**To:** Design team
**Subject:** Kick-off, robot vacuum cleaner with charging dock

Appliance brands are asking us for a low-priced robot vacuum cleaner for flats with hard floors and short carpet, where the owner wants the floor done daily without attending to it. We mould plastics and assemble small appliances, and plan 100,000 sets a year. Assembly is by hand with power screwdrivers and small presses. We have no plastics welding, and our moulds can make parts up to 350 mm across.

What it must do:

- Measure no more than 350 mm across, brush bristles aside, and drive under furniture with an 80 mm gap.
- Weigh no more than 2.5 kg without its dock.
- Run for 1.2 hours on a charge, at 14.4 V and 30 W, and travel at 0.25 m/s or more.
- Find its dock by itself and be full again within 8 hours.
- Reach 1,500 Pa of sealed suction at the floor opening.
- Hold 0.15 kg or 0.2 litres of dust.
- Clean along skirting boards, and not drive off stairs.
- Let the owner empty it and remove wound-up hair without tools.

The dock must take our stock mains adapter, which gives 19 V and 0.6 A through a 5.5 x 2.1 mm barrel plug.

The set must pass IEC 60335-2-2. Think early about a motor that is jammed by a sock or a cable: it must not overheat.

The factory cost should stay near 45 US dollars for robot, dock, adapter and remote control. The brands will compare us on price first and on suction second, so spend money where it cleans.

The designer's answer:

## What the brief amounts to

I expect a 2.2 kg robot: 21.6 N empty, 23.1 N with 0.15 kg of dust. Energy is 30 W x 1.2 h = 36 Wh. On carpet I assume a rolling drag of a quarter of the weight, 5.8 N. The worst loads are jams: a blocked wheel, or a cord in the roller.

## Fitting under 80 mm

| Question | Chosen | Rejected | Why |
|---|---|---|---|
| Finding the way | Gyroscope, wheel counters, infrared, bumper | Laser turret | At about 25 mm it leaves 55 mm for the body, less than the 64 mm tyres; it also costs too much |
| Wheel gearing, 60:1 | Three spur stages | Two stages of 7.7:1 | A 10-tooth pinion of module 0.7 needs a 77-tooth wheel, 54 mm across. On the axle, 32 mm up, it hangs 5 mm off the floor, below the 10 mm belly |
| Wheel mounting | Sprung arms | Fixed wheels | A thick rug or threshold under the belly would lift fixed wheels off the floor |
| Fan | In the body | In the bin | The bin would need electrical contacts and could not be rinsed |

The body stands 70.2 mm high at its buttons and measures 312 mm over the bumper's rubber band.

## Keeping the nose down

From the front come caster, battery, fan, drive axle, roller and bin. The bin slides out at the rear, but its dust then lies about 109 mm behind the axle. I estimate the empty robot's centre of mass 18 mm ahead of the axle. The caster, 106 mm ahead, carries 21.6 x 18 / 106 = 3.7 N, and 2.2 N with a full bin.

A steel bar of 35 x 34 x 20 mm (185 g), 87 mm ahead of the axle, supplies 1.5 N of that. Without it 0.7 N would remain, and a brisk start could lift the nose. Sawn flat bar is the cheapest ballast.

## Wheels that follow the floor

Each arm pivots 47 mm from its axle and swings 27 degrees, which drops the wheel 22 mm. The spring pulls about 7 N (estimate) at 38.5 mm from the pivot: 7 x 38.5 / 46 = 5.9 N at the tyre. The wheel carries 9 N, so the robot rides on the arm's stop at a fixed height. A microswitch reports a dropped wheel.

The gear case lies outboard of the tyre, and its inner bush reaches into the hollow hub. The tyre's middle is 0.6 mm from that bush's face, so the 5 mm axle hardly bends.

| Axis | Needs | Motor and reducer give |
|---|---|---|
| Wheel | 5.8 N / 2 x 32 mm = 0.09 N m | 370 motor, 60:1: 0.11 N m rated, 0.6 peak, 85 rpm |
| Roller | 2 N assumed x 18.4 mm = 0.037 N m | 385 motor, 7.6:1: 0.04 N m rated, 0.12 peak, 1,100 rpm |
| Side brush | 0.3 N assumed x 74 mm = 0.022 N m | 500 motor, 30:1: 0.03 N m rated, 0.15 peak, 150 rpm |

The roller has only 8% in hand on an assumed drag: measure it on carpet before ordering the motor, and gear it lower if need be.

The highest tooth load is at the axle gear: 0.6 N m / 12.6 mm = 48 N. Over 5.5 mm of width at module 0.7, with a form factor of 0.3 for the 10-tooth pinion, that is 42 MPa, which acetal and nylon bear for short jams. The robot's weight puts 10.5 N x 9.05 / 6.5 = 14.6 N on the inner wheel bush, or 0.73 MPa over 5 x 4 mm. In a jam the overhung axle gear puts about 48 N x 18.25 / 6.5 = 135 N on the outer one, or 6.7 MPa, which sintered bronze bears at a standstill.

Brushed motors with moulded gears serve the cost aim. Only the fan is brushless, because suction is where the money should go.

## Dirt, hair and air

The suction mouth is 154 x 33 mm. Two bristle strips and two rubber fins form Vs on the roller, whose leading ends move dirt toward a 70 x 15.5 mm window into the bin. A rubber flap keeps it there.

For hair, the owner unclips the guard and tilts the roller out. Its drive socket grips a 6 mm square over only 1.5 mm and flares by 8 degrees beyond, so it comes off in any position.

Air rises through mesh, foam and a pleated filter, then runs forward to a bought 15 W blower rated at 2,000 Pa. Foam gaskets seal the joints. The blower hangs on three rubber grommets, and its exhaust duct touches nothing else.

Under the filters the bin holds 101 cm² x 16 mm plus 59 cm² x 13 mm beside the basket: 0.24 litres.

## Edges, stairs and furniture

The side brush reaches 44 mm past the rim at the front right corner and 4 mm past the right flank, so the robot follows walls on its right. Three infrared modules look down, at the nose and 56 degrees to each side. Five more look outward through the bumper's dark window. The bumper moves 3.5 mm back and 1.6 mm sideways, and presses a microswitch at either shoulder.

## Power and dock

On hard floors the fan takes 15 W, the roller 6 W, the wheels at most 7.2 W and the side brush 1.2 W, together 29.4 W, which leaves 0.6 W for the electronics. Their 3.3 V supply can give 1.7 W, so their real need must be worked out before the pack is chosen. Four 18650 cells give 14.4 V x 2.6 Ah = 37.4 Wh, and stacked two by two they stand 37 mm high.

The adapter's 11.4 W covers charging at 0.5 A and 16.8 V, or 8.4 W. Two sprung leaves in the dock meet pads under the nose, and three coded infrared beams guide the robot in. Leaves that only touched the pads would hardly press, so they are formed 2.5 mm higher than the docked pads let them stand: at about 0.2 N/mm that gives 0.5 N each. Their lips still begin 1.2 mm below the pads, which so ride onto them. The model shows the leaves pressed down. Together they take 2 x 0.5 x 117 / 106 = 1.1 N off the caster, which keeps 1.1 N with a full bin.

Wheel current is limited to 0.78 A. The roller motor also has a 70 C thermal switch that works without the controller. The wheel motors' cans have no free place for such a switch and its tie, because the lift switch's lever bears on them. Wheel and side brush motors are therefore bought with a PTC resistor built in, in series with the brushes: a jam heats it, and it then chokes the current, also without the controller. This adds some cost.

Leads run round the main board's edge to keyed sockets. Each wheel's lead has a slack loop and is tied to an ear on its encoder board.

## Materials and processes at 100,000 a year

| Pieces | Material | Process, and what it asks |
|---|---|---|
| Chassis, shells, housings, ducts, dock | ABS | Injection moulded; draft, and 5 degrees where mould halves shut on each other |
| Bin, sensor window, lenses, dock band | PC | Moulded; they must pass light or show the dust |
| Wheel gear cases | PA6-GF30 | Moulded; they carry bushes, pins and the robot's weight |
| Gears, caster, roller's drive plug, brush cores, brush gear cover | Acetal and PA6, by turns in the gears | Moulded; gates clear of the teeth |
| Roller pinion | Bronze | Sintered; a straight section |
| Tyres, side-brush hubs | TPE | Moulded over hard cores |
| Roller fins; bumper band | NBR; EPDM | Pressed in moulds |
| Gaskets, flap, felts | Foam, EPDM, felt | Die-cut flat |
| Axles, caster stem | Steel C10C | Cold-headed; the axles then turned and milled |
| Pads; dock contacts | Brass; phosphor bronze | Stamped, nickel-plated |
| Springs; boards | Spring steel; FR4 | Coiled; etched and reflowed |

ABS suits the skin because the bumper's window, band and frame are glued on, which polypropylene resists. With no welding, the other joints are screwed, snapped, pressed or glued too. Motors, blower, battery, switches, bushes, screws, adapter and remote control are bought.

Cracks would start at sharp roots of the chassis's ribs and bosses, so its drawing asks the mould maker for radii of 0.5 mm there. The model shows these roots sharp.

## Building and opening it

Wheel modules, roller unit and brush drive are built on the bench. The chassis takes pads, cliff modules, caster and switches, then the wheel modules from below and their hoods from above. Roller unit, brush drive, fan, ducts, weight, boards and bin follow. Six screws from below hold the top shell; bumper, buttons and faceplate come next, then battery, guard and brush.

The owner removes bin, filters, guard, roller and side brush by hand. The battery sits behind two screws.

## Check against the brief

| Target | Verdict |
|---|---|
| 350 mm across, 80 mm gap | Met: 312 and 70.2 mm |
| 2.5 kg | Met by estimate: 2.2 kg |
| 1.2 h at 14.4 V, 30 W | To be tested: 37.4 / 30 = 1.25 h when new; carpet or an aged pack will cut it short. To last after losing a fifth, the pack needs 36 / 0.8 = 45 Wh, so 3.2 Ah cells; whether it must is still to be asked of the brands |
| 0.25 m/s | Met: 85 rpm x 64 mm x π = 0.28 m/s |
| Full in 8 h | To be tested: 2.6 / 0.5 = 5.2 h plus the final taper |
| Finding the dock | To be tested |
| 1,500 Pa | To be tested: the blower leaves 500 Pa for leaks |
| 0.15 kg, 0.2 litres | Met: 0.24 litres, with 2.2 N left on the caster by estimate |
| Skirting boards | To be tested; right side only |
| Stairs | To be tested; nothing looks down at the rear, so reversing stays short: the controller lets the robot back up, once off the dock, only along the track that it has just driven forward |
| Tool-free emptying and hair removal | Met: bin latch, guard catches and side brush release by hand |
| Stock adapter | Plug and voltage met: 5.5 x 2.1 mm, 19 V. Power open: 8.4 W of charging and up to 1.7 W of electronics leave 1.3 W for losses and the dock's beams; if too little, the sensors must rest while charging |
| IEC 60335-2-2 | To be tested; the roller motor has a thermal switch, and the wheel and side brush motors have PTC resistors. Jam tests must show that these act soon enough with the controller's limits out of action, and do not act in normal running |
| Moulds up to 350 mm, no welding | Met: the widest part, the bumper's band, is 312 mm; no joint is welded |
| 45 dollars | Not costed: the parts list must be priced before release; served by brushed motors, ABS, sawn ballast and no turret |

Other weak spots: the caster's swivel hangs 5 mm over the floor, so an upright step much higher than that stops the robot, and one under 14 mm passes below the bumper unnoticed. The brands must say which sills it has to cross; higher ones need a higher swivel and a larger caster roller. The roller housing is fixed and does not float over carpet. Its guard hangs 4 mm over the floor, so short carpet is to be tested, and the guard raised if it drags. The bristles of roller and side brush as drawn end about 0.1 mm above a hard floor, and must be made longer to sweep it.

design.py (build123d, millimetres) builds the pieces and their assembly, and ends with product, the parts list, where each made piece names the folder of its shop programs. Its other words: bodies: what moves as one, the first standing still; joins: how the copies of a body hold; joints: a tree, each at 0 in the pose drawn; stops: copies that meet at the end of a range; couples: gears, screws, belts and cables; followers: pushed along until they touch; rolls: how it runs on the floor; springs: their two ends; cables: drawn only; order: each copy with the way it comes from, and how far; show: about six seconds of the product at work; along: threaded on before the wire is fixed; beside: lies by the product; limbs: a latch, tab or flap that bends as part of its piece; yearly: how many are made in a year; spec: the ratings, loads, sizes and flows of such a product; drives: what moves each axis; tools: tool points with their payload. Part 1 of 5:

FILE: design.py
"""Robot vacuum cleaner with its dock and accessories. It drives toward -x; its right side is +y."""

import math
from functools import cache

from build123d import *


# Mouldings and fasteners
FLOOR, THICK, WALL, THIN = 3, 2.4, 2, 1.6
DRAFT, STEEP, SHUT = 0.6, 1, 5  # on deep hidden walls; on short ones and faces that show; where a mould's halves shut on each other
GAP = 0.2  # between mouldings
TIGHT, PIN_TIGHT, METAL_TIGHT = 0.04, 0.03, 0.02  # interference in mouldings; of thin steel pins in them; in metal and filled nylon
BUSH_TIGHT, SEAT_FLOOR = 0.08, 0.8  # interference of a bush; the floor or shoulder that it or a pin stands on
PILOT, PC_PILOT, CLEAR, HEAD, BOSS = 2, 2.2, 2.9, 5.4, 5.4  # for 2.6 thread-forming screws
SMALL_PILOT, FILLED_PILOT, SMALL_CLEAR, SMALL_HEAD, SMALL_BOSS = 1.7, 2, 2.4, 4.7, 4.6  # for 2.2 screws
PILOT_DEPTH, LAND = 8.5, 2.8  # of screw holes; the length of a seat that has no draft
SIDES = (-1, 1)  # left, right

# Body
RADIUS, HEIGHT = 154, 70
BELLY, FLAT_R, CONE_R, CONE_Z, RIM_Z, RIM_STEP = 10, 112, 143, 15, 17.4, 0.4  # the underside: flat, cone, rim band
SEAM_Z = 25  # chassis meets top shell
NOSE_R, FLANK_Y, FLANK_X = 142, 138.5, -8  # the chassis behind the bumper
SHELL_X, SHELL_TOP_R, SHOULDER_Z, EDGE_R = 4, 153.3, 65.5, 4.5
PLATE_R, PLATE_Z, GROOVE_R = 139.5, 68.3, 144.5  # faceplate and the groove round it
DECK_Z, DECK_R = 66.4, 125.8
LEDGE_Z, LEDGE_TOP, LEDGE_R, SKIRT_Z = 64.4, 66.3, 147, 58.5  # the shelf that the bumper rides on
TOWER_Z = 54
TOWERS = [((x, side * y), d) for x, y, d in ((69, 113, 15), (9, 142, 8), (-121, 61, 9)) for side in SIDES]
PEG_D, PEG_Z = 3, 63.4
GUIDE_PEGS = [(-35, side * 130.5) for side in SIDES]
SNAPS, SNAP_W, SNAP_T, SNAP_BARB, COLLAR_Z = [(-84, 84), (50, 108), (96.5, 70)], 6, 1, 0.6, 61.6  # the faceplate's hooks on each side
BAY_RIB_X, BAY_RIB_Y = (71, 88, 105, 122), (20, 40, 60, 80, 98)
DECK_RIBS = [((-80, 83.6), (30, 75)), ((30, 75), (71, 80)), ((30, 75), (50, 106)), ((30, 75), (30, 28)), ((-20, 78.9), (-20, 28))]
BUTTONS = [(-78.5, 31.5), (-117, 21.5)]  # x and diameter: start, home
BUTTON_TRAVEL, BUTTON_PLAY = 0.25, 0.4  # the switch's stroke; room over the flange, so that no tolerance holds a switch down
BUTTON_RIM, GATE_SUNK = 1.4, 0.6  # the flange's width, and the depth of its flat for the gate
VENT_X, VENT_OPEN_X, VENT_Z, VENT_PITCH, VENT_COUNT, VENT_H = (13, 100), (36, 59), 36.2, 3.75, 5, 1.6
SLIT_Z, SLIT_H, SLITS = 65, 1, [(-46, -35.5), (-34.8, -22.8), (-22.1, -5.4), (-4.7, 4.7), (5.4, 22.1), (22.8, 34.8), (35.5, 46)]
LABEL = (-36, -5, -30, 30)
# Ribs on the chassis floor: the ends of each
RIB, RIB_Z = 1.8, 22
CROSS_RIBS = [(-44, 76), (-33, 76), (-21, 94), (-10.5, 94), (-1.5, 94)]  # x and half length
LONG_RIBS = [(0, -58), (17, -58), (28, -44), (39.6, -44), (55, -44)]  # y and front end
TIE_RIBS = [((73, 120), (78, 129)), ((45, 95.5), (45, 145)), ((77, 111), (88, 107.4))]
LEFT_RIBS = [((-78, -47), (-78, -95)), ((-92, -47), (-92, -105)), ((-106, -47), (-106, -92)), ((-44, -62), (-115, -62)), ((-66, -83), (-113, -83))]
# A steel weight on the left ribs keeps the nose on its caster and on the dock's contacts when the bin is full
WEIGHT, WEIGHT_AT, WEIGHT_PITCH, WEIGHT_HOLE = (35, 34, 20), (-92, -67.5), 22, 3

# Bumper
BUMPER_R, BUMPER_TOP_R, BUMPER_WALL, BUMPER_X, BUMPER_Z, BUMP = 155, 154.3, 2.4, -3, 22, 3.5
FLANGE_R, FLANGE_Z = 130, (66.5, 68.1)
WINDOW_X, WINDOW_Z, WINDOW_T, BAND_Z, BAND_SUNK, BAND_PROUD = -8.5, (31, 53), 1.9, (23, 29), 1, 1
FRAME_R, FRAME_TOP, STRIP_BOSS_Z = 149.9, 36.5, 29
STRIP_R, STRIP_Z, STRIP_SCREW_R, STRIP_SCREW_ANGLES = 146, 15.5, 150.2, (19.5, 48.5, 85)
BUMP_SPRING_X, BUMP_SPRING_Y, BUMP_SPRING_Z, BUMP_SPRING_D, SPIGOT = (-147.5, -130.5), 21.5, 33, 5.6, 4.5
BUMP_SWITCH_R, BUMP_SWITCH_ANGLE, BUMP_SWITCH_Z, SWAY = 134.8, 56, 30, 1.6  # a switch at each shoulder, so far from the nose; the float to each side
FINGER_PAD, FINGER_PAD_Z = (2.5, 10), 31  # on the frame, from the switch's middle toward the nose
LIFT_LUG_ANGLES, LIFT_LUG_R, LIFT_LUG_W, LIFT_LUG_Z = (14, 79), 148.8, 8, (17.7, 21.5)  # over the strip: they carry a robot that is lifted by its bumper
FOAM_Y, FOAM_Z = (149, 158), (10.5, 66)

# Sensors
CLIFF_PLACES = [(143.9, 180), (141, 124), (141, 236)]  # radius and angle
CLIFF_L, CLIFF_W, CLIFF_Z, CLIFF_SCREW, CLIFF_FLANGE = 19, 6.4, 13, 13.5, 1.2
CLIFF_WELL, LENS_Z, LENS_T, LENS_WEDGE = (0.8, 8.3, -2.15, 2.15), 1.4, 1, 15  # the wedges turn beam and view toward each other
EYE_R, EYE_Z, EYE_ANGLES, EYE_PEG, EYE_PEG_D = 133, 40, (128, 162, 180, 198, 232), (-4.2, 0), 1.6  # obstacle boards
EYE_APART, SHROUD_X, SHROUD_T = 6.25, 2.7, 1.1
TUNNEL_H = (4.6, 8.6)  # in the shroud: over the diodes, and over the receiver between them
SMALL_BOARD_T = 1
SWITCH_PITCH, SWITCH_PRESSED, SWITCH_T, SWITCH_PILOT = 6.5, 6.1, 5.8, 1.3  # subminiature microswitch 13 x 6, which trips 0.5 before it is fully pressed

# Underside fittings
DOOR, DOOR_SCREWS, DOOR_BOSS_Z = (-99, -49, -49, 49), [(-54.5, side * 29) for side in SIDES], 14.2
WELL, WELL_Z, PACK = (-97.8, -59.2, -46, 46), 50.5, (37, 76, 37)  # four 18650 cells, 65 long, two by two, and a socket before their ends
PACK_Y = 3.5  # the pack's middle, which leaves room for its plug and lead
LEAD_NOTCH, PACK_PLUG, PACK_PLUG_Z = (-94, -82, -52, -38), (9.9, 5.3, 14), 30  # Micro-Fit 3.0, three poles
DOOR_TAB_X, DOOR_TAB_Y, DOOR_TAB_Z = (-101.3, -97.3), (25, 35), (11.3, 12.9)
PAD_X, PAD_Y, PAD, PAD_T, PAD_Z, PAD_FLANGE, PAD_TAB, PAD_TAB_Z = -120, 34, 18, 0.4, 10.4, 3, 4, 26
HOLDER, HOLDER_Z, HOLDER_RAMP = 24.5, 19, (3, 25)  # length and angle of the ramp that meets the dock's contact
POCKET, POCKET_Z, ROCKER_Z = (34.5, 56, 109, 125), 17.5, 21.4  # the power switch's pocket
CASTER_X, CASTER_D, CASTER_WELL_Z, CASTER_SEAT_Z, CASTER_TOP_Z = -120, 37, 21, 27, 36
CASTER_TRAIL, CASTER_ROLLER_D, CASTER_ROLLER_W, CASTER_WINDOW_Z, CASTER_PIN, STEM_D = 9, 18, 16, 15.4, (3, 24), 4

# Wheel modules: (x, z) in side view, and distances from the centre plane
AXLE, PIVOT = (-5, 32), (-51, 21)
TYRE_D, TYRE_Y, HUB_D, TREAD, BLOCKS = 64, (96.5, 114), 50, 2, 36
ARM_SLOPE, ARM_DROP = 172, 27  # the line from axle to motor; the swing
CASE_Y, CASE_SPLIT, COVER_Y, CASE_WALL, CASE_CORNER, GEAR_ROOM = 114.8, 125, 130.6, 1.5, 0.75, 0.6
WHEEL_STAGES = [(0.5, 12, 50), (0.5, 12, 48), (0.7, 10, 36)]  # module, pinion, wheel
WHEEL_LAYERS = [(116.8, 119.3), (119.8, 123), (123.3, 128.8)]
GEAR_SEATS = [(116.2, 119.7, 129.1), (115.6, 117.4, 127.7)]  # second and first gear: the pin's foot and the faces beside the gear
SHIFT, BACKLASH = 0.25, 0.1  # profile shift; backlash in modules, each gear
PIN_D, GEAR_PIN_L, PIN_SLOT, PIVOT_PIN, BUSH_Y = 2, 14, 0.15, (3, 36), 105.8
AXLE_D, AXLE_FLAT, AXLE_STUB, AXLE_BUSH = 4.97, 1.6, 3, (5, 8, 4)  # two flats at each end; a round stub carries the clip
EYE_Y, EYE_D, EYE_BUSH, LUG_W, LUG_R = 96, 8.4, (3, 5, 4), 3.6, 3.6  # the pivot's eye has a bush at each end
ARM_NECK, NECK_CORE = [(-54, 21), (-50.5, 18), (-31, 22), (-36, 36), (-56, 30)], (2.2, (-45.8, 23))  # from the pivot's eye to the gear case
HOOD_Z, HOOD_EAR_Z, HOOD_ROOF, HOOD_SCREWS = 22, 25, 52.2, [(-69.8, 103.5), (-10, 89.8), (19, 122)]
HOOD_CORNER, HOOD_INSIDE, HOOD_Y, HOOD_ROOTS = (-68, -48, 110, 140), 93.2, 94.9, [(-64, 103.5), (-10, 95), (13, 122)]
SPRING_X, SPRING_Y, SPRING_Z, SPRING_D = (-59.2, 11.5), 123.5, 59.5, 5.6  # the hooks' seats: in the arm's notch and behind the hood's post
SPRING_POST = [(-56, 46), (-48, 46), (-55.8, 55), (-55.8, 62.5), (-60.2, 62.5), (-60.2, 60.5), (SPRING_X[0], SPRING_Z), (-60.2, 58.5), (-60.2, 55)]
WHEEL_OPENING = [(30, 95.4), (30, 117), (13, 117), (13, 132), (-58.8, 132), (-64.2, 115.6), (-64.2, 77), (-30, 77), (-30, 95.4)]
WHEEL_PLATE = [(-28, 68.5), (-28, 94.8), (-37.8, 94.8), (-37.8, 137.3), (-45, 137.3), (-59.5, 132.4), (-65, 116), (-71, 108), (-71, 68.5)]
PLATE_SCREWS, PLATE_BOSS_Z, EDGE_SCREW, EDGE_SEAT_Z, FACET_Z = [(-33, 73), (-66.5, 73)], 17.5, (-41.5, 134.6), 15.2, 11.2
PLATE_CORNER, PLATE_HOLLOW = 4.5, (-46, -30, 119, 130.8)
LIFT_SWITCH_Y, LIFT_SWITCH_Z = 85, 33.8
MOTOR_SCREW, MOTOR_PITCH, MOTOR_BOSS, SHAFT_D, SHAFT_FLAT = 2.5, 17, 6.5, 2, 0.7
WHEEL_MOTOR_D, WHEEL_MOTOR_L = 24.4, 30.8  # size 370

# Roller unit
ROLLER, ROLLER_R, CHAMBER_R, CHAMBER_Y = (34.5, 18.5), 18.4, 19.6, (-81, 74.6)
CORE_R, CORE_Y, CORE_BORE, SLOT_R, SLOT_W, CHEVRON = 9.5, (-78, 68.6), 12, 7.2, 1.6, 4.5
HOUSING_Z, HOUSING_Y, BULKHEAD_X, BULKHEAD_TOP = 11, 93.7, (64.6, 66.6), 66
HOUSING_SCREWS, HOUSING_EAR_Z = [(7, -62), (5.2, 22), (60.5, -98.6), (60.5, 98.6)], 20
DIRT_Y, DIRT_Z, AIR_Y, AIR_Z = 35, (22, 37.5), 18, (48, 55.4)
ROLLER_STAGES, ROLLER_SLOPE = [(0.8, 12, 44), (0.8, 12, 25)], 132
DRIVE_Y, DRIVE_TOP, ROLLER_LAYERS = 76.6, 89.6, [(84.7, 89.2), (78.8, 84.3)]
DRIVE_EARS, ROLLER_MOTOR_D, ROLLER_MOTOR_L = [(46, 43.5), (59.5, 33)], 27.7, 37.8  # size 385
ROLLER_BUSH, ROLLER_SQUARE, SQUARE_END = (8, 11, 6), 6, 63  # the output shaft's bush, and its square in the roller's plug
PLUG_PLAY, PLUG_WAIST, PLUG_TILT = 0.3, 1.5, 8  # of the plug's socket: play over the square, length that drives, flare beyond it
OUTPUT_BOSS, MOTOR_CUT_OUT, CUT_OUT_Y = 13.4, (3.8, 15, 7), 54
ROLLER_PIN, IDLER_PIN_Y, IDLER_BOSS = (3, 16), 75.6, 6
CAP, CAP_Y = 14, (-89.6, -81.2)
GUARD_X, GUARD_Z, MOUTH, CATCH_Y, CATCH_W, TONGUE_Y = (12.2, 66.9), 4, (17.5, 50.5, -80, 74), 50, 20, 47.3

# Side brush
BRUSH, BRUSH_R, DISH_R, DISH_Z, DISH_HOLE = (-91, 86), 74, (31, 19), 19.5, 27
BRUSH_HUB_D, BRUSH_HUB_Z, BRUSH_ARM_R, BRUSH_ANGLE = 25, 10, 22, 50
BRUSH_STAGES, BRUSH_TRAIN = [(0.5, 12, 60), (0.5, 10, 60)], (278, 150)  # ways from output to idler to motor
BRUSH_CASE_Z, BRUSH_CASE_TOP, BRUSH_LAYERS = 26, 36.8, [(33.2, 36.2), (28.8, 32.8)]
BRUSH_SCREWS, BRUSH_EAR_Z, BRUSH_MOTOR_D, BRUSH_MOTOR_L = [(-101.6, 52.9), (-71.7, 93)], 34.3, 32, 19.5
BRUSH_BUSH, SQUARE, STUB_D = (6, 10, 6), 4.2, 3.8  # of the output shaft
BRUSH_PIN_Z, BRUSH_PIN_L, NECK_Z, NECK_DEPTH = 25.5, 12, (18.4, 20.8), 0.4  # the neck keeps the brush on its square
BRUSH_CORE_D, CORE_LUG_Z, FINGER, FINGER_Z, BEAD = 9, (1.2, 2.7), (1.3, 2.8), 4, 0.25  # the hub's hard core and its snap fingers

# Fan and ducts
FAN, FAN_Z, FAN_EYE, FAN_LUG_R, FAN_LUG_ANGLES, FAN_LUG_Z = (-14, 0), (36, 53), 24, 40, (100, 205, 275), 37.5
OUTLET_ANGLE, OUTLET_OFFSET, OUTLET, OUTLET_Z, NOZZLE_L, EXHAUST = -68, 22, (20, 10), 47.2, 46, (40, 112)
EXHAUST_RISE = 1.5  # the duct climbs from its socket and passes clear over the roller housing, so that the fan hangs on its grommets alone
INTAKE_Z, INTAKE_Y, INTAKE_SCREWS, INTAKE_EAR_Z = (54.4, 65.8), 20.5, [(50, side * 24.5) for side in SIDES], 55

# Dust bin
BIN_X, BIN_Y, BIN_EAR, BIN_R, BIN_RIM, BIN_TOP, BIN_WALL = 68, 99.6, (90.6, 106.6), 140.5, 45, 58.3, 2.4
BIN_NOTCH, BAY_Z, BAY_TOP, PANEL_Y, PANEL_R, STEP_Z = (129, 24, 33), 42.9, 58.7, 112.6, 151.3, (40.5, 44.7)
BAY = [(12, 94), (67.2, 94), (67.2, 100), (90.2, 100), (90.2, 107), (103, 113), (160, 113)]
LID_HINGE, LID_Z, LID_RIB_Y, BIN_SCREW_X, BIN_SCREW_Z = (70, 53), 46.4, (18.7, 55.2), 143, 21
LID_CATCH_X, LID_CATCH_Y, LID_BARB, LID_CATCH_BEND, LID_OPEN = (131.5, 132.7), 5, 0.8, 5, 105
FINGER_RIBS = [(134.5, -8.5, 17), (139, 2.5, 8), (143, 2.5, 9), (147, 2.5, 9.5)]  # radius, start and arc
BIN_GATE, LATCH_SEAM_Y = (89, 3), 17.5  # x and diameter of the dimple under the bin; the seams beside the latch
BASKET, BASKET_Z, TRAY_T, TRAY_GRIP = (90, 122, -56, 56), 30, 2, (98, 114, 66, 54.5)  # the grips: ends, y and top
LATCH_X, LATCH_Y, LATCH_Z, LATCH_TRAVEL, LATCH_SPRING_Z = (147.8, 149.7), 15, (43.6, 55), 3.5, (22.6, 34)

# Boards
CLIFF_BOARD, EYE_BOARD, ENCODER_D, DOCK_BOARD = (-10.5, 16.5, -4, 4), (-9, 14, -9.5, 9.5), 22, (-18.5, 17.5, -28, 28)
ENCODER_EAR, TIE_X, TIE_W = (21, 9.5, 6), 17.2, 2.5  # reach, width and neck of the ear that the lead is tied to
CLIFF_LEAD, EYE_LEAD, ENCODER_LEAD, DOCK_LEADS = (-7.6, 0), (-7, 0), (13.6, 0), [(-2.5, 26.2), (2.5, 26.2)]  # where wires are soldered in
BOARD, BOARD_Z, BOARD_T = (-124, -44, -53, 53), 55.2, 1.6
BOARD_SCREWS = [(x, side * y) for x, y in ((-101.5, 17), (-55.5, 36)) for side in SIDES]
# The main board's sockets: the middle of the mouth, the way it faces, and its poles. They are JST PH, but for the battery's Micro-Fit
# and the power switch's JST XH; only sockets with the same pin-out take the same plug
SOCKETS = {
    "left flank": ((-80, BOARD[2]), 270, 7), "left front": ((BOARD[0], -39), 180, 5), "nose": ((BOARD[0], -17), 180, 7),
    "right front": ((BOARD[0], 39), 180, 5), "right flank": ((-80, BOARD[3]), 90, 7),
    "left wheel": ((-63.8, BOARD[2]), 270, 6), "right wheel": ((-63.8, BOARD[3]), 90, 6),
    "roller": ((BOARD[1], 24), 0, 2), "side brush": ((-100, BOARD[3]), 90, 2), "fan": ((BOARD[1], -24), 0, 4),
    "battery": ((-96, BOARD[2]), 270, 3), "power switch": ((BOARD[1], 45.5), 0, 2), "pads": ((BOARD[0], 14), 180, 3),
}
SOCKET_PITCH, SOCKET_Z = 2, BOARD_Z + BOARD_T + 2.4
SOCKET_PEG, SOCKET_PEG_D = (SOCKETS["battery"][0][0], BOARD[2] + 4.68), 3  # of the Micro-Fit 43650 socket

# Dock and accessories
DOCK, DOCK_Z, DOCK_BAND_Z, DOCK_TOP, DOCK_CORNER = (-205, -158, -72, 72), 1.4, 43, 68, 11
RAMP_X, RAMP_Z, RAMP_NOTCH, RAMP_BLEND, SOLE_Z = -106, (8.5, 4.6), 21, 5, (1, 2.6)
DOCK_TOWERS, DOCK_TOWER_Z = [(-181, side * 54) for side in SIDES], 56
SOLE_SCREWS, DOCK_BOARD_SCREWS, DOCK_BOARD_Z = [(x, side * 50) for x in (-194, -169) for side in SIDES], [(-181, side * 22) for side in SIDES], 50
CONTACT_W, CONTACT_T, CONTACT_R, CONTACT_PEGS = 8, 0.35, 2, (-167, -163)
CONTACT_X, CONTACT_LIP, CONTACT_WINDOW = (-172, -156, -124, -120), (10, 22), (-150, -109.5)  # tail, foot and crest; length and slope of the lip
BEAM_X, BEAM_Y, BEAM_ANGLE, BEAM_EDGE, BEAM_SLIT, BEACON_WALL, BEACON_H = -4.5, 7.5, 20, 10.3, 1, 1.2, 4.6  # the beacon's diodes and their hood
JACK, JACK_X, JACK_Y = (9, 14, 11), -181, 68.2  # DC socket 5.5 x 2.1
DOCK_FEET = [(x, side * y) for x, y in ((-191, 61), (-117, 58)) for side in SIDES]
REMOTE, REMOTE_PLACE = (110, 37, 13), ((-169, -161, 0), -26)
ADAPTER, ADAPTER_PLACE, PLUG_PLACE = (68, 25, 37), ((217.5, 92, 0), 120), ((117, 142, 5), 5)
HANK, HANK_PLACE = (92, 22, 5), ((150, 134, 1.2), 100)  # length, width and turns of the adapter's cord
COMB_PLACE, SPARE_PLACE = ((183, -10, 0), 0), ((-78, -175, 12), 120)

def polar(r, angle, about=(0, 0)):
    return about[0] + r * math.cos(math.radians(angle)), about[1] + r * math.sin(math.radians(angle))


def both(points):
    """A half outline at +y, closed by its mirror image."""
    return [*points, *[(x, -y) for x, y in reversed(points) if y]]


def sided(points, side):
    return [(x, side * y) for x, y in points]


def sides(points):
    return [p for side in SIDES for p in sided(points, side)]


def lean(height, draft=DRAFT):
    return height * math.tan(math.radians(draft))


def figure(points, r=0):
    with BuildSketch() as sketch:
        Polygon(*points, align=None)
        if r:
            fillet(sketch.vertices(), r)
    return sketch.sketch


def slab(x0, x1, y0, y1, r=0, grow=0):
    (x0, x1), (y0, y1) = sorted((x0, x1)), sorted((y0, y1))
    return figure([(x0 - grow, y0 - grow), (x1 + grow, y0 - grow), (x1 + grow, y1 + grow), (x0 - grow, y1 + grow)], r)


def square(size, r=0, at=(0, 0)):
    return slab(at[0], at[0], at[1], at[1], r, size / 2)


def discs(d, *places):
    with BuildSketch() as sketch:
        with Locations(*(places or [(0, 0)])):
            Circle(d / 2)
    return sketch.sketch


def link(a, b, d):
    with BuildSketch() as sketch:
        SlotCenterPoint(((a[0] + b[0]) / 2, (a[1] + b[1]) / 2), b, d)
    return sketch.sketch


def flatted(d, flat):
    """A round with one flat, at that distance from its centre."""
    return discs(d) & slab(-d, flat, -d, d)


def double_flatted(d, flat):
    return discs(d) & slab(-flat, flat, -d, d)


def grown(outline, amount):
    with BuildSketch() as sketch:
        add(outline)
        offset(amount=amount, kind=Kind.INTERSECTION)
    return sketch.sketch


def placed(shape, at, angle=0):
    return shape.moved(Location((at[0], at[1], 0), angle))


def pair(shape):
    """A sketch and its mirror image on the robot's other side."""
    with BuildSketch() as sketch:
        add(shape)
        mirror(about=Plane.XZ)
    return sketch.sketch


def prism(outline, start, end, draft=DRAFT, plane=Plane.XY):
    """The outline drawn from start to end along the plane's normal, narrowing by its draft."""
    with BuildPart() as drawn:
        extrude(outline, abs(end - start), dir=(0, 0, 1), taper=draft)
    solids = [solid if solid.center().Z * (end - start) > 0 else solid.mirror(Plane.XY) for solid in drawn.solids()]
    return Part(solids).moved(plane.location * Pos(0, 0, start))


def flared(outline, start, end, draft=DRAFT, plane=Plane.XY):
    """The outline drawn from start to end, widening by its draft."""
    return prism(grown(outline, lean(abs(end - start), draft)), end, start, draft, plane)


def cupped(outline, start, end, r, draft=DRAFT):
    """A prism whose far end has rounded edges: the outside of a cup, or the room in it."""
    with BuildPart() as cup:
        add(prism(outline, start, end, draft))
        fillet(cup.edges().group_by(Axis.Z)[-1 if end > start else 0], r)
    return cup.part


def cove(corner, r, out, up):
    """The section that rounds an inside corner, which is open toward those signs."""
    x, z = corner[0] + out * (r - 0.05), corner[1] + up * (r - 0.05)
    return slab(x, corner[0] - out / 2, z, corner[1] - up / 2) - discs(2 * r, (x, z))


def level_edges(shape, z):
    return shape.edges().filter_by(lambda edge: all(abs((edge @ t).Z - z) < 0.001 for t in (0, 0.5, 1)))


def softened(room, r, open_end):
    """The room in a moulding with its corners rounded, but for those of the end that faces that way."""
    rim = room.faces().sort_by(Axis((0, 0, 0), open_end))[-1].edges()

    def is_corner(edge):
        normals = [face.normal_at(edge @ 0.5) for face in room.faces() if edge in face.edges()]
        return normals[0].get_angle(normals[-1]) > 40

    with BuildPart() as soft:
        add(room.fillet(r, [edge for edge in room.edges() if edge not in rim and is_corner(edge)]))
    return soft.part


def pad(*sizes, **words):
    add(prism(*sizes, **words))


def pocket(*sizes, **words):
    add(prism(*sizes, **words), mode=Mode.SUBTRACT)


def drill(d, places, start, end, plane=Plane.XY):
    pocket(discs(d, *places), start, end, 0, plane)


def bore(outline, bottom, mouth, draft=2 * STEEP, straight=LAND):
    """A seat that grips on a straight land at its bottom, and widens from there to its mouth."""
    land = bottom + math.copysign(straight, mouth - bottom)
    pocket(outline, bottom, land, 0)
    add(flared(outline, land, mouth, draft), mode=Mode.SUBTRACT)


def spun(profile, start=0, arc=360, at=(0, 0)):
    """A profile of (r, z) points, or a sketch of one, turned about z from the angle start."""
    with BuildPart() as turned:
        with BuildSketch(Plane.XZ.rotated((0, 0, start))):
            add(figure(profile) if isinstance(profile, list) else profile)
        revolve(axis=Axis.Z, revolution_arc=arc)
    return placed(turned.part, at)


def block(x0, x1, y0, y1, z0, z1):
    return prism(slab(x0, x1, y0, y1), z0, z1, 0)


def rounded(points, radii):
    """A figure with the corners of those numbers rounded."""
    with BuildSketch() as sketch:
        Polygon(*points, align=None)
        for number, r in radii.items():
            fillet(sketch.vertices().sort_by_distance((*points[number], 0))[0], r)
    return sketch.sketch


SIDE_VIEW = Plane.XZ  # sketches in (x, z), drawn toward -y
END_VIEW = Plane.YZ  # sketches in (y, z), drawn toward +x
FAR = 170  # beyond the body


def across(profile, y0, y1):
    """A side-view profile drawn from y0 to y1."""
    return prism(profile, -y0, -y1, 0, SIDE_VIEW)


def rearward(x, y=0, z=0):
    return Pos(x, y, z) * END_VIEW.location


def centres(stages, start, ways):
    """The shafts of a gear train from its output to its motor."""
    shafts = [start]
    for (module, pinion, wheel), way in zip(reversed(stages), ways):
        shafts.append(polar(module * (pinion + wheel) / 2, way, shafts[-1]))
    return shafts


def swung(point, angle):
    """A point of the wheel arm, in side view, when the wheel has dropped by that angle."""
    dx, dz = point[0] - PIVOT[0], point[1] - PIVOT[1]
    return polar(math.hypot(dx, dz), math.degrees(math.atan2(dz, dx)) - angle, PIVOT)


WHEEL_SHAFTS = centres(WHEEL_STAGES, AXLE, [ARM_SLOPE] * 3)
ROLLER_SHAFTS = centres(ROLLER_STAGES, ROLLER, [ROLLER_SLOPE] * 2)
BRUSH_SHAFTS = centres(BRUSH_STAGES, BRUSH, BRUSH_TRAIN)
LIFT_SWITCH_X = round(swung(WHEEL_SHAFTS[-1], ARM_DROP)[0] + WHEEL_MOTOR_D / 2 + SWITCH_PRESSED, 1)
STRIP_SCREWS = [polar(STRIP_SCREW_R, 180 + side * angle) for angle in STRIP_SCREW_ANGLES for side in SIDES]
FAN_LUGS = [polar(FAN_LUG_R, angle, FAN) for angle in FAN_LUG_ANGLES]
OUTLET_START = polar(OUTLET_OFFSET, OUTLET_ANGLE + 90, FAN)
EYES = [polar(EYE_R, angle) for angle in EYE_ANGLES]
PADS = [(PAD_X, side * PAD_Y) for side in SIDES]
ROCKER = ((POCKET[0] + POCKET[1]) / 2, (POCKET[2] + POCKET[3]) / 2)
# A cliff module's own x runs along the rim toward its screw
CLIFFS = [(polar(r, angle), angle + (90 if angle <= 180 else -90)) for r, angle in CLIFF_PLACES]
CLIFF_SCREWS = [polar(CLIFF_SCREW, way, at) for at, way in CLIFFS]
WEIGHT_SCREWS = [(WEIGHT_AT[0], WEIGHT_AT[1] + side * WEIGHT_PITCH / 2) for side in SIDES]
# The microswitches: place, height, the way that the lever faces, and the hand
LIFT_STANDS = [((LIFT_SWITCH_X, side * LIFT_SWITCH_Y), LIFT_SWITCH_Z, 180, side) for side in SIDES]
BUMP_STANDS = [(polar(BUMP_SWITCH_R, 180 - side * BUMP_SWITCH_ANGLE), BUMP_SWITCH_Z, 180 - side * BUMP_SWITCH_ANGLE, -side) for side in SIDES]
# The bumper floats within a kite, on whose rear flanks a switch is just fully pressed
BUMP_PRESS = BUMP * math.cos(math.radians(BUMP_SWITCH_ANGLE))
BUMP_KITE = both([(0, 0), (BUMP - SWAY * math.tan(math.radians(BUMP_SWITCH_ANGLE)), SWAY), (BUMP, 0)])


# ---------------------------------------------------------------- Chassis and skin


@cache
def above(lift=0.0, dished=True):
    """All that lies over the underside, raised by lift."""
    rise = (RIM_Z - CONE_Z) / (RADIUS - CONE_R) * (FAR - CONE_R)
    with BuildPart() as room:
        add(spun([(0, BELLY + lift), (FLAT_R, BELLY + lift), (CONE_R, CONE_Z + lift), (FAR, CONE_Z + rise + lift), (FAR, 2 * HEIGHT), (0, 2 * HEIGHT)], start=45))
        if dished:
            low = BELLY - 0.5 + lift
            add(spun([(0, low), (DISH_R[0], low), (DISH_R[1], DISH_Z + lift), (0, DISH_Z + lift)], start=135, at=BRUSH), mode=Mode.SUBTRACT)
    return room.part


def layer(outline, low, high, draft=0):
    """The part of an outline that lies between two heights over the underside."""
    with BuildPart() as skin:
        pad(outline, BELLY - 1, HEIGHT / 2, draft)
        add(above(low), mode=Mode.INTERSECT)
        add(above(high), mode=Mode.SUBTRACT)
    return skin.part


def cliff_outline(grow):
    return Sketch([placed(slab(-CLIFF_L / 2, CLIFF_L / 2, -CLIFF_W / 2, CLIFF_W / 2, grow=grow), *place).face() for place in CLIFFS])


@cache
def nose_plan(inset=0.0):
    """The chassis behind the bumper: a round, with room for the wheel arms, the front towers and the cliff modules."""
    with BuildSketch() as plan:
        Circle(NOSE_R - inset)
        add(slab(-FAR, FAR, -FLANK_Y, FLANK_Y, grow=-inset), mode=Mode.INTERSECT)
        add(grown(figure(both([(0, FLANK_Y), (-46, FLANK_Y), (-60.8, 133.8), (-68, 112)])), -inset))
        add(cliff_outline(THIN - inset))
        for x, y in CLIFF_SCREWS:
            add(link((x, y), (0.94 * x, 0.94 * y), 7 - 2 * inset))
        add(discs(TOWERS[-1][1] + 6 - 2 * inset, *[at for at, d in TOWERS[-2:]]))
    return plan.sketch


def tail_plan(inset=0.0):
    """The chassis behind the bumper's ends."""
    return discs(2 * (RADIUS - inset)) & grown(figure(both([(FAR, FAR), (SHELL_X + 10, FAR), (FLANK_X, FLANK_Y), (FLANK_X, FLANK_Y - 10)])), -inset)


@cache
def hull(inset=0.0, floor=0.0, top=SEAM_Z):
    """The chassis as a solid, or the room in it."""
    with BuildPart() as body:
        pad(nose_plan(inset), top, BELLY - 1, STEEP)
        pad(tail_plan(inset), top, BELLY - 1, STEEP)
        add(above(floor), mode=Mode.INTERSECT)
    return body.part


def bars(lines, width):
    return Sketch([link(a, b, width).face() for a, b in lines])


def switch_stand(at, z, facing):
    """A rib that carries a microswitch on a peg and a screw."""
    with BuildPart() as stand:
        pad(slab(-1.75, 1.75, -5.5, 5.5), BELLY, z)
        pad(discs(PIN_D - 0.1, (0, -SWITCH_PITCH / 2)), z, z + 3, 0)
        drill(SWITCH_PILOT, [(0, SWITCH_PITCH / 2)], z, z - PILOT_DEPTH + 1.5)
    return placed(stand.part, at, facing)


def eye_stand():
    """A post for an obstacle board's screw, and a rib with the peg that aims it."""
    with BuildPart() as stand:
        add(posts([(0, 0)], EYE_Z, SMALL_BOSS - 0.4))
        add(flared(slab(EYE_PEG[0] - 1, 0, -1, 1), EYE_Z, BELLY, 0.5))
        pad(discs(EYE_PEG_D, EYE_PEG), EYE_Z, EYE_Z + SMALL_BOARD_T + SHROUD_T, 0)
        pocket(discs(SMALL_PILOT + 0.1), EYE_Z, EYE_Z - PILOT_DEPTH + 0.3)
    return stand.part


def spring_seat(y):
    """A back wall for a bumper spring, with flared cheeks that lead its end in and leave it room to sway."""
    x, r, top = BUMP_SPRING_X[1], BUMP_SPRING_D / 2 + GAP, BUMP_SPRING_Z + BUMP_SPRING_D / 2
    mouth = [(x, r), (x - 2, r), (x - 5, r + 1.5)]
    with BuildPart() as seat:
        pad(placed(figure(both([(x + WALL, r + THIN), (x - 2, r + THIN), (x - 4, r + THIN + 1)])), (0, y)), BELLY, top)
        add(flared(placed(figure(both(mouth)), (0, y)), BELLY, top, 0.5) & block(-FAR, x, -FAR, FAR, BELLY, top), mode=Mode.SUBTRACT)
    return seat.part


def posts(places, top, d=BOSS, foot=BELLY):
    return flared(discs(d, *places), top, foot, STEEP)


SCREW_POSTS = [(sides(HOOD_SCREWS), HOOD_Z), (HOUSING_SCREWS, HOUSING_EAR_Z), (BRUSH_SCREWS, BRUSH_EAR_Z), (BOARD_SCREWS, BOARD_Z), (WEIGHT_SCREWS, RIB_Z)]
CASTER = (CASTER_X, 0)


def towers(wall):
    return Sketch([discs(d + 2 * wall, at).face() for at, d in TOWERS])


def chassis_ribs():
    x, y = BAY[0]
    with BuildPart() as ribs:
        pad(bars([((at, -half), (at, half)) for at, half in CROSS_RIBS] + LEFT_RIBS[:3], RIB), BELLY, RIB_Z)
        pad(bars([((front, side * at), (x - 1, side * at)) for at, front in LONG_RIBS for side in SIDES[not at:]] + LEFT_RIBS[3:], RIB), BELLY, RIB_Z)
        pad(bars([sided(line, side) for line in TIE_RIBS for side in SIDES], RIB), BELLY, RIB_Z)
        pad(slab(x - THICK, x + 1, -TONGUE_Y + 5.8, TONGUE_Y - 5.8) + pair(slab(31, BAY[1][0], y - 1, y + THICK)), BELLY, HOUSING_EAR_Z - 0.5)
        pad(pair(grown(figure(WHEEL_OPENING), THICK + 0.2)) & (nose_plan(1) + tail_plan(1)), BELLY, HOOD_Z)  # kerbs under the hoods
        pad(bars([sided(line, side) for line in zip(HOOD_SCREWS, HOOD_ROOTS) for side in SIDES], 4), BELLY, HOOD_Z)
        pad(slab(WHEEL_OPENING[0][0] + 1, POCKET[0] - 1, POCKET[2] - 1.5, WHEEL_OPENING[1][1] + WALL), BELLY, HOOD_Z)  # ties the switch's pocket to its kerb
    return ribs.part


def chassis_walls():
    bay_wall = pair(figure([(104, 93), (104, 116.4), (87.6, 108.7), (87.6, 102.8), (76, 102.8), (76, 106), (64.6, 106), (64.6, 95), (70, 95), (70, 93)]))
    with BuildPart() as walls:
        pad(bay_wall & discs(2 * (RADIUS - THICK - 0.4)), BELLY, BAY_Z)
        pad(bay_wall & slab(95, FAR, -FAR, FAR) & discs(2 * RADIUS - 2), BELLY, SEAM_Z)
        add(cupped(slab(*WELL, r=4.4, grow=THICK), BELLY, WELL_Z + THICK, 1.5 * THICK))
        pad(pair(slab(WELL[1], DOOR[1] + 0.9, DOOR_SCREWS[1][1] - 6.4, DOOR_SCREWS[1][1] + 6.4, 2)), BELLY, DOOR_BOSS_Z + THICK)
        add(cupped(discs(CASTER_D + 5.4, CASTER), BELLY, CASTER_WELL_Z + THICK, THICK))
        pad(discs(13.6, CASTER), CASTER_WELL_Z, CASTER_SEAT_Z + WALL)
        pad(discs(8, CASTER), CASTER_SEAT_Z, CASTER_TOP_Z)
        pad(pair(square(HOLDER + 2 * WALL, 4, PADS[1])), BELLY, HOLDER_Z + WALL)
        pad(slab(*POCKET, r=3, grow=WALL), BELLY, ROCKER_Z + THIN)
        pad(cliff_outline(THIN - GAP), BELLY, SEAM_Z)
        pad(discs(HEAD + 7, *sides(PLATE_SCREWS)), BELLY, PLATE_BOSS_Z + WALL)
        pad(towers(THICK), BELLY, TOWER_Z)
    return walls.part


def chassis_posts():
    with BuildPart() as bosses:
        add([posts(places, top, BOSS - 0.4) for places, top in SCREW_POSTS])
        add(posts(CLIFF_SCREWS + sides([EDGE_SCREW]), SEAM_Z, SMALL_BOSS - 0.4))
        add([placed(eye_stand(), at, angle) for at, angle in zip(EYES, EYE_ANGLES)])
        add(posts(sides(PLATE_SCREWS) + DOOR_SCREWS, SEAM_Z + 1))
        add(posts(FAN_LUGS, FAN_LUG_Z - 3))
        pad(discs(4, *FAN_LUGS), FAN_LUG_Z - 3, FAN_LUG_Z + 1.2)
        add([switch_stand(*stand[:3]) for stand in LIFT_STANDS + BUMP_STANDS])
        add([spring_seat(side * BUMP_SPRING_Y) for side in SIDES])
    return bosses.part


def tab_slot(x0, x1):
    return pair(slab(x0, x1, DOOR_TAB_Y[0] - 0.3, DOOR_TAB_Y[1] + 0.3))


TAB_LIP_X, TAB_ROOF_Z = DOOR[0] - 0.3, DOOR_TAB_Z[1] + 0.6


def plate_plan(side):
    return rounded(sided(WHEEL_PLATE, side), {0: PLATE_CORNER, 8: PLATE_CORNER})


def lead_notch():
    return prism(slab(*LEAD_NOTCH, r=2), WELL_Z + THICK, WELL_Z - 8, SHUT)


def chassis_wells():
    """The wells and recesses that open to the underside."""
    with BuildPart() as wells:
        add(layer(slab(*DOOR, r=4) + pair(plate_plan(1)), -1, WALL, DRAFT))
        pad(discs(HEAD + 2.8, *sides(PLATE_SCREWS)), BELLY, PLATE_BOSS_Z)
        pad(pair(square(6.4, 0, (PLATE_SCREWS[0][0], PLATE_SCREWS[0][1] + 3))), BELLY, PLATE_BOSS_Z, SHUT)  # opens this well to the wheel
        pad(pair(slab(WELL[1] - 3, DOOR[1] - 1.3, DOOR_SCREWS[1][1] - 4.2, DOOR_SCREWS[1][1] + 4.2, 2)), BELLY, DOOR_BOSS_Z)
        add(cupped(slab(*WELL, r=2.4), BELLY, WELL_Z, THICK / 2))
        pad(tab_slot(TAB_LIP_X, WELL[0] + 1), BELLY, TAB_ROOF_Z, 0)  # the door's tabs pass here
        add(cupped(discs(CASTER_D + 1.6, CASTER), BELLY, CASTER_WELL_Z, WALL / 2))
        pad(discs(9.4, CASTER), CASTER_WELL_Z, CASTER_SEAT_Z)
        pad(pair(square(HOLDER + 2 * GAP, 2.5, PADS[1])), BELLY, HOLDER_Z)
        pad(slab(*POCKET, r=2), BELLY, POCKET_Z)
        pad(slab(*POCKET, r=1, grow=-1.5), POCKET_Z, ROCKER_Z)
        pad(slab(*LABEL, r=3), BELLY, BELLY + 0.3, 0)
        add(cupped(towers(0), BELLY, TOWER_Z - WALL, WALL / 2))
    return wells.part


def chassis_openings():
    with BuildPart() as openings:
        add(flared(figure(both(BAY)), BELLY - 1, BAY_Z + 1))
        add(flared(pair(figure(WHEEL_OPENING)), BELLY - 1, SEAM_Z + 2))
        pad(pair(slab(*HOOD_CORNER)), HOOD_Z, SEAM_Z + 1, 0)
        pad(cliff_outline(GAP), SEAM_Z + 1, BELLY)
        pad(discs(DISH_HOLE, BRUSH), DISH_Z + FLOOR, BELLY, STEEP)
        add(lead_notch())  # for the battery's lead
        pad(placed(slab(-6.75, 6.75, -4.25, 4.25), ROCKER), ROCKER_Z, ROCKER_Z + THIN, 0)  # cut-out of a 15 x 10.5 rocker switch
        pad(pair(bars([((PAD_X - 2, y), (PAD_X + 2, y)) for y in (PAD_Y - PAD / 2, PAD_Y + PAD / 2)], 2)), HOLDER_Z, HOLDER_Z + WALL, 0)
        add(flared(discs(STEM_D + GAP / 2, CASTER), CASTER_SEAT_Z, CASTER_TOP_Z, STEEP))
        pad(discs(CLEAR, *[at for at, d in TOWERS]), TOWER_Z - WALL, TOWER_Z, 0)
        pad(discs(SMALL_CLEAR, *PADS), HOLDER_Z, HOLDER_Z + WALL, 0)
        pad(discs(PILOT + 0.1, *sides(PLATE_SCREWS), *DOOR_SCREWS), DOOR_BOSS_Z, SEAM_Z + 1)
        pad(discs(SMALL_PILOT + 0.1, *sides([EDGE_SCREW])), EDGE_SEAT_Z, SEAM_Z)
        pad(tab_slot(DOOR_TAB_X[0] - 1.1, TAB_LIP_X), DOOR_TAB_Z[0] - 0.1, TAB_ROOF_Z, 0)  # the door's tabs lie here
        add(flared(tab_slot(DOOR_TAB_X[0] - 1.1, TAB_LIP_X), TAB_ROOF_Z, WELL_Z + THICK + 1))
    return openings.part


def lift_lug_plan():
    lug = slab(FLANK_Y - 1, LIFT_LUG_R, -LIFT_LUG_W / 2, LIFT_LUG_W / 2, 1)
    return Sketch([placed(lug, (0, 0), 180 + side * angle).face() for angle in LIFT_LUG_ANGLES for side in SIDES]) - nose_plan(1.5)


def rim_band():
    """The step that sets the rim band off from the cone, behind the bumper."""
    slope = (RIM_Z - CONE_Z) / (RADIUS - CONE_R)
    band = [(CONE_R - 0.3, CONE_Z - 1), (CONE_R + 0.1, CONE_Z + RIM_STEP), (RADIUS + 1, RIM_Z + slope + RIM_STEP), (RADIUS + 1, CONE_Z - 1)]
    return spun(band, -95, 190)


def rim_cove(rim, start, arc):
    """Rounds the inside corner between the sloping floor and a round stretch of the rim."""
    r, wall = THICK / 2, rim - THICK - lean(SEAM_Z - CONE_Z - FLOOR, STEEP)
    knee, edge = ((FLAT_R, BELLY), (CONE_R, CONE_Z)) if rim < CONE_R else ((CONE_R, CONE_Z), (RADIUS, RIM_Z))
    floor = FLOOR + knee[1] + (wall - r - knee[0]) * (edge[1] - knee[1]) / (edge[0] - knee[0])
    return spun(cove((wall, floor), r, -1, 1), start, arc)


def chassis_tray():
    """The floor and rim, with ledges behind the door and the wheel plates, and mouths for the cliff modules."""
    with BuildPart() as tray:
        add(hull() - (hull(THICK, FLOOR, SEAM_Z + 1) - rim_cove(RADIUS, -91, 182) - rim_cove(NOSE_R, 126, 108)))
        add(rim_band(), mode=Mode.SUBTRACT)
        pad(lift_lug_plan(), LIFT_LUG_Z[1], LIFT_LUG_Z[0], STEEP)
        add(layer(slab(*DOOR, r=5, grow=THICK), 1, WALL + THICK, DRAFT))
        add(layer(pair(grown(figure(WHEEL_PLATE), THICK)) & nose_plan(1), 1, WALL + THICK, DRAFT))
        pad(cliff_outline(THIN - 0.3), CONE_Z + 1.5, CLIFF_Z, 8)
    return tray.part


def make_chassis():
    with BuildPart() as chassis:
        add(chassis_walls())
        add(chassis_ribs())
        add(chassis_posts())
        add(above(1), mode=Mode.INTERSECT)
        add(chassis_tray())
        add(chassis_wells(), mode=Mode.SUBTRACT)
        add(chassis_openings(), mode=Mode.SUBTRACT)
        add([prism(discs(PILOT + 0.1, *places), top, top - PILOT_DEPTH) for places, top in SCREW_POSTS]
            + [prism(discs(SMALL_PILOT + 0.1, *places), top, top - PILOT_DEPTH + 0.3) for places, top in ((CLIFF_SCREWS, SEAM_Z), (FAN_LUGS, FAN_LUG_Z + 1.2))], mode=Mode.SUBTRACT)
    return chassis.part


def make_nose_weight():
    w, length, h = WEIGHT
    with BuildPart() as bar:
        pad(slab(-w / 2, w / 2, -length / 2, length / 2), 0, h, 0)
        drill(WEIGHT_HOLE, [(0, side * WEIGHT_PITCH / 2) for side in SIDES], 0, h)
    return bar.part


def shell_r(z):
    """The top shell's outer radius at a height."""
    return RADIUS + (SHELL_TOP_R - RADIUS) * (z - SEAM_Z) / (SHOULDER_Z - SEAM_Z)


def groove(r, z0, z1, depth, bevel=15):
    """The profile of a groove in a round wall whose radius is r(z), with bevelled flanks."""
    flare, out = lean(depth, bevel), 2
    spread = lean(out, bevel)
    return [(r(z0) - depth, z0 + flare), (r(z0) + out, z0 - spread), (r(z1) + out, z1 + spread), (r(z1) - depth, z1 - flare)]


def rear_half(front=SHELL_X):
    return prism(slab(front, FAR, -FAR, FAR), SEAM_Z, 2 * HEIGHT)


APRON_R, APRON_X, SHELL_INSIDE = LEDGE_R + 0.4, -8, 150.9


def tower_way(wall=0.0):
    """The room for the towers in the flanks, or the wall round it."""
    at, d = TOWERS[3]
    return prism(pair(discs(d + 2 * (THICK + wall) + GAP, at)), SEAM_Z, LEDGE_Z)


def apron_returns():
    """Webs behind the bumper's gaps, which tie the apron to the rear wall."""
    low, high = APRON_R - WALL / 2, HEIGHT - WALL + 0.4
    with BuildPart() as webs:
        add(rear_half())
        add(tower_way(THIN))
        add(rear_half(SHELL_X + WALL), mode=Mode.SUBTRACT)
        add(spun([(low, SEAM_Z), (RADIUS - 1, SEAM_Z), (SHELL_INSIDE + 0.6, high), (low - 0.4, high)], -100, 200), mode=Mode.INTERSECT)
    return webs.part


def bumper_way():
    """The room under the front shelf."""
    return across(figure([(-2 * FAR, SEAM_Z), (APRON_X, SEAM_Z), (APRON_X - lean(SKIRT_Z - SEAM_Z, SHUT), SKIRT_Z), (-2 * FAR, SKIRT_Z)]), -2 * FAR, 2 * FAR)


def bin_way():
    return prism(slab(BIN_EAR[0], 2 * FAR, -PANEL_Y - 0.8, PANEL_Y + 0.8), SEAM_Z, BAY_TOP)


VENT_HEIGHTS = [VENT_Z + k * VENT_PITCH for k in range(VENT_COUNT)]


def vents(side):
    return prism(Sketch([slab(*VENT_OPEN_X, z - 0.7, z + 0.7).face() for z in VENT_HEIGHTS]), -side * RADIUS, -side * (LEDGE_R - 12), DRAFT, SIDE_VIEW)


def slits():
    slit = spun(groove(shell_r, SLIT_Z - SLIT_H / 2, SLIT_Z + SLIT_H / 2, 3, 4), -90, 180)
    return [slit & block(BIN_X, FAR, polar(RADIUS, a)[1], polar(RADIUS, b)[1], 0, HEIGHT) for a, b in SLITS]


def snap_slots(grow=0.0):
    return pair(Sketch([slab(x - SNAP_W / 2 - 0.3, x + SNAP_W / 2 + 0.3, y - SNAP_T - 0.85, y + 0.05, grow=grow).face() for x, y in SNAPS]))

def make_top_shell():
    inner, under_rim = SHELL_INSIDE, HEIGHT - WALL
    tail = rounded([(RADIUS, SEAM_Z), (shell_r(HEIGHT), HEIGHT), (GROOVE_R + 1, HEIGHT), (GROOVE_R, PLATE_Z), (DECK_R - 4, PLATE_Z), (DECK_R - 4, DECK_Z),
                    (GROOVE_R + 1, DECK_Z), (GROOVE_R + 2, under_rim), (inner, under_rim), (RADIUS - THICK, SEAM_Z)], {1: EDGE_R, 8: WALL})
    ledge = [(DECK_R - WALL, DECK_Z), (DECK_R - WALL, LEDGE_Z), (LEDGE_R - WALL, LEDGE_Z), (APRON_R - WALL, SEAM_Z), (APRON_R, SEAM_Z), (LEDGE_R, LEDGE_TOP), (DECK_R, LEDGE_TOP), (DECK_R, DECK_Z)]
    shelf = discs(2 * LEDGE_R - 1) - discs(2 * (DECK_R - WALL))
    home_x, home_d = BUTTONS[1]
    screws = [at for at, d in TOWERS]
    with BuildPart() as shell:
        add(spun(tail, -90, 180) & rear_half())
        add(bin_way(), mode=Mode.SUBTRACT)
        # The front shelf under the bumper, with an apron behind the gaps
        add(spun(rounded(ledge, {2: WALL / 2}), 88, 184) - bumper_way())
        add(apron_returns())
        add(tower_way(), mode=Mode.SUBTRACT)
        pad(shelf & slab(SHELL_X - 4, SHELL_X + 2.2, -FAR, FAR), LEDGE_Z, LEDGE_TOP, 0)
        pad(shelf & slab(SHELL_X + 0.2, SHELL_X + 2.2, -FAR, FAR), LEDGE_TOP, DECK_Z + 0.5, 0)
        pad((shelf - discs(2 * GROOVE_R + 1.4)) & slab(SHELL_X + 0.2, SHELL_X + 2.2, -FAR, FAR), DECK_Z, under_rim + 0.4, 0)
        pad(shelf & discs(2 * DECK_R) & slab(SHELL_X - 4, SHELL_X + 2.2, -FAR, FAR), LEDGE_TOP, DECK_Z, 0)
        pad(discs(2 * DECK_R), DECK_Z, PLATE_Z, 0)
        pad(discs(home_d + 7, (home_x, 0)), LEDGE_TOP, PLATE_Z, 0)
        # Ribs that hold the bin down and walls beside it, ribs under the deck, and bosses
        with BuildPart(mode=Mode.PRIVATE) as ribs:
            pad(bars([((BAY_RIB_X[0], side * y), (FAR, side * y)) for y in BAY_RIB_Y for side in SIDES], 1.4), under_rim, BAY_TOP)
            pad(bars([((x, -BAY_RIB_Y[-1]), (x, BAY_RIB_Y[-1])) for x in BAY_RIB_X], 1.4), under_rim, BAY_TOP)
            pad(bars([sided(line, side) for line in DECK_RIBS for side in SIDES], 1.4), under_rim, PEG_Z - 1)
            pad(pair(figure([(80, 104.4), (88, 104.4), (88, 107.4), (103, 114.2), (102.5, 116), (85.8, 109.1), (85.8, 106.6), (80, 106.6)])), under_rim + 1, BAY_Z + 1)
            pad(discs(BOSS + 0.6, *screws), under_rim, TOWER_Z, STEEP)
            pad(discs(BOSS + 0.6, *GUIDE_PEGS), under_rim, PEG_Z - 1, STEEP)
            pad(snap_slots(1.5), under_rim, COLLAR_Z)
            add(spun([(0, 0), (inner + 1.5, 0), (inner + 1.5, SHOULDER_Z), (inner, under_rim + 0.5), (GROOVE_R + 1.5, under_rim + 0.5), (GROOVE_R, DECK_Z + 0.5), (0, DECK_Z + 0.5)]), mode=Mode.INTERSECT)
            add(block(-FAR, 0, -FAR, FAR, LEDGE_TOP, HEIGHT) - prism(discs(2 * DECK_R), 0, HEIGHT, 0), mode=Mode.SUBTRACT)
        add(ribs.part)
        # Vents in both flanks and the slit over the bin
        add([spun(groove(shell_r, z - VENT_H / 2, z + VENT_H / 2, 0.8), -90, 180) & block(*VENT_X, -FAR, FAR, 0, HEIGHT) for z in VENT_HEIGHTS], mode=Mode.SUBTRACT)
        add([vents(side) for side in SIDES] + slits(), mode=Mode.SUBTRACT)
        add([prism(discs(d + 3.5, (x, 0)), PEG_Z, HEIGHT) for x, d in BUTTONS], mode=Mode.SUBTRACT)
        drill(PILOT, screws, TOWER_Z, LEDGE_Z)
        drill(PEG_D + GAP, GUIDE_PEGS, PEG_Z - 1, HEIGHT)
        add(flared(snap_slots(), COLLAR_Z, HEIGHT), mode=Mode.SUBTRACT)
    return shell.part


BARB_Z = COLLAR_Z - 0.15


def make_faceplate():
    # Square barbs, which are freed from under the top shell
    hook = [(-SNAP_T, PLATE_Z), (0, PLATE_Z), (0, BARB_Z), (SNAP_BARB, BARB_Z), (SNAP_BARB, BARB_Z - 0.6), (-0.2, BARB_Z - 2), (-SNAP_T, BARB_Z - 2)]
    with BuildPart() as plate:
        add(spun(rounded([(0, PLATE_Z), (PLATE_R, PLATE_Z), (PLATE_R, HEIGHT), (0, HEIGHT)], {2: 0.8})))
        pad(discs(PEG_D, *GUIDE_PEGS), PLATE_Z, PEG_Z, 0)
        chamfer(plate.edges().group_by(Axis.Z)[0], 0.4)
        for x, y in SNAPS:
            for side in SIDES:
                pad(figure([(side * (y + out), z) for out, z in hook][::side]), x - SNAP_W / 2, x + SNAP_W / 2, 0, END_VIEW)
        for x, d in BUTTONS:
            drill(d + 2 * GAP, [(x, 0)], PLATE_Z, HEIGHT)
    return plate.part


TACT_TOP, BUTTON_FLANGE = BOARD_Z + BOARD_T + 7, (PLATE_Z - BUTTON_PLAY - 1.2, PLATE_Z - BUTTON_PLAY)


def button(d):
    """A cap whose flange is trapped under the faceplate; its stem stands on the switch."""
    r, top, (flange, shoulder) = d / 2, HEIGHT + 0.2, BUTTON_FLANGE
    with BuildPart() as cap:
        add(spun(rounded([(0, top), (r, top), (r, shoulder), (r + BUTTON_RIM, shoulder), (r + BUTTON_RIM, flange), (r - 1.4, flange), (r - 1.4, top - THIN), (0, top - THIN)], {1: 0.6})))
        pad(discs(3), top - THIN, TACT_TOP, STEEP)
        pocket(slab(r + BUTTON_RIM - GATE_SUNK, d, -r, r), flange, shoulder, 0)  # a flat for the gate
    return cap.part


def make_start_button():
    return button(BUTTONS[0][1])


def make_home_button():
    return button(BUTTONS[1][1])


def bumper_r(z):
    return BUMPER_R + (BUMPER_TOP_R - BUMPER_R) * (z - BUMPER_Z) / (SHOULDER_Z - BUMPER_Z)


def bumper_face(proud=0.0):
    return spun([(0, 0), (bumper_r(0) + proud, 0), (bumper_r(HEIGHT) + proud, HEIGHT), (0, HEIGHT)])


def inlay(z, depth, proud, corner, play=0.0):
    """A band let into the bumper's face, with round corners at its ends."""
    z0, z1 = z[0] + play, z[1] - play
    with BuildPart() as band:
        add(spun(groove(bumper_r, z0, z1, depth, 12), 90, 180))
        add(bumper_face(proud), mode=Mode.INTERSECT)
        x1, reach = WINDOW_X - play, corner + 0.5
        ends = [(-FAR, z0 - 1), (x1 - reach - 1, z0 - 1), (x1, z0 + reach - 1.5), (x1, z1 - reach + 1.5), (x1 - reach - 1, z1 + 1), (-FAR, z1 + 1)]
        add(across(rounded(ends, {2: corner, 3: corner}), -FAR, FAR), mode=Mode.INTERSECT)
    return band.part


BUMPER_INSIDE = [(151.2, HEIGHT - WALL), (151.65, 30), (152.5, 27.2), (BUMPER_R - BUMPER_WALL, BUMPER_Z)]


def eye_ways():
    """The sensors look through these."""
    edges = [[polar(BUMPER_INSIDE[0][0], angle + way * 4.8) for way in SIDES] for angle in EYE_ANGLES]
    return [prism(slab(a[1], b[1], EYE_Z - 1, EYE_Z + 8, 2), min(a[0], b[0]) - 5, max(a[0], b[0]) + 4, STEEP, END_VIEW) for a, b in edges]


def peg_window():
    with BuildSketch() as window:
        add(figure(BUMP_KITE))
        offset(amount=PEG_D / 2 + 0.01)
    return window.sketch


def make_bumper():
    low, high = FLANGE_Z
    section = rounded([(BUMPER_R, BUMPER_Z), (bumper_r(HEIGHT), HEIGHT), (GROOVE_R + 0.8, HEIGHT), (GROOVE_R - 0.3, high), (FLANGE_R, high), (FLANGE_R, low),
                       (GROOVE_R + 1, low), (GROOVE_R + 2, HEIGHT - WALL), *BUMPER_INSIDE], {1: EDGE_R, 8: 1.5})
    home_x, home_d = BUTTONS[1]
    with BuildPart() as bumper:
        add(spun(section, 90, 180))
        pocket(slab(BUMPER_X, FAR, -FAR, FAR), 0, HEIGHT, 0)
        add(inlay(WINDOW_Z, WINDOW_T, 1, 2.5), mode=Mode.SUBTRACT)
        add(inlay(BAND_Z, BAND_SUNK, 1, 1.5), mode=Mode.SUBTRACT)
        add(eye_ways(), mode=Mode.SUBTRACT)
        for at in GUIDE_PEGS:  # the springs centre each peg in its window's rear corner
            pocket(placed(peg_window(), at, 180), low, high, 0)
        pocket(discs(home_d + 9, (home_x - BUMP, 0)), low, high, 0)
    return bumper.part


def cliff_way():
    """Clears the cliff module at the nose, and lets the mould reach under the springs' spigots."""
    return prism(slab(-2 * FAR, FAR, -BUMP_SPRING_Y - 5, BUMP_SPRING_Y + 5), BUMPER_Z, BUMPER_INSIDE[1][1], SHUT)


def spring_spigot(side):
    """Grips the end coils of a bumper spring."""
    r = (BUMP_SPRING_D - 2 * BUMP_SPRING_WIRE + TIGHT) / 2
    return spun([(0, -1), (r, -1), (r, SPIGOT - 1.5), (r - 0.7, SPIGOT), (0, SPIGOT)]).moved(rearward(BUMP_SPRING_X[0], side * BUMP_SPRING_Y, BUMP_SPRING_Z))


def finger_pads(inset=0.0):
    """The plan of the pads that press the bump switches, or of their hollows."""
    face, (near, far) = BUMP_SWITCH_R + SWITCH_PRESSED + BUMP_PRESS, FINGER_PAD
    return pair(placed(slab(face + inset, BUMPER_R + inset, near + inset, far - inset), (0, 0), 180 - BUMP_SWITCH_ANGLE))


FRAME_FLAT_X = 0.4 - BUMPER_INSIDE[1][0]
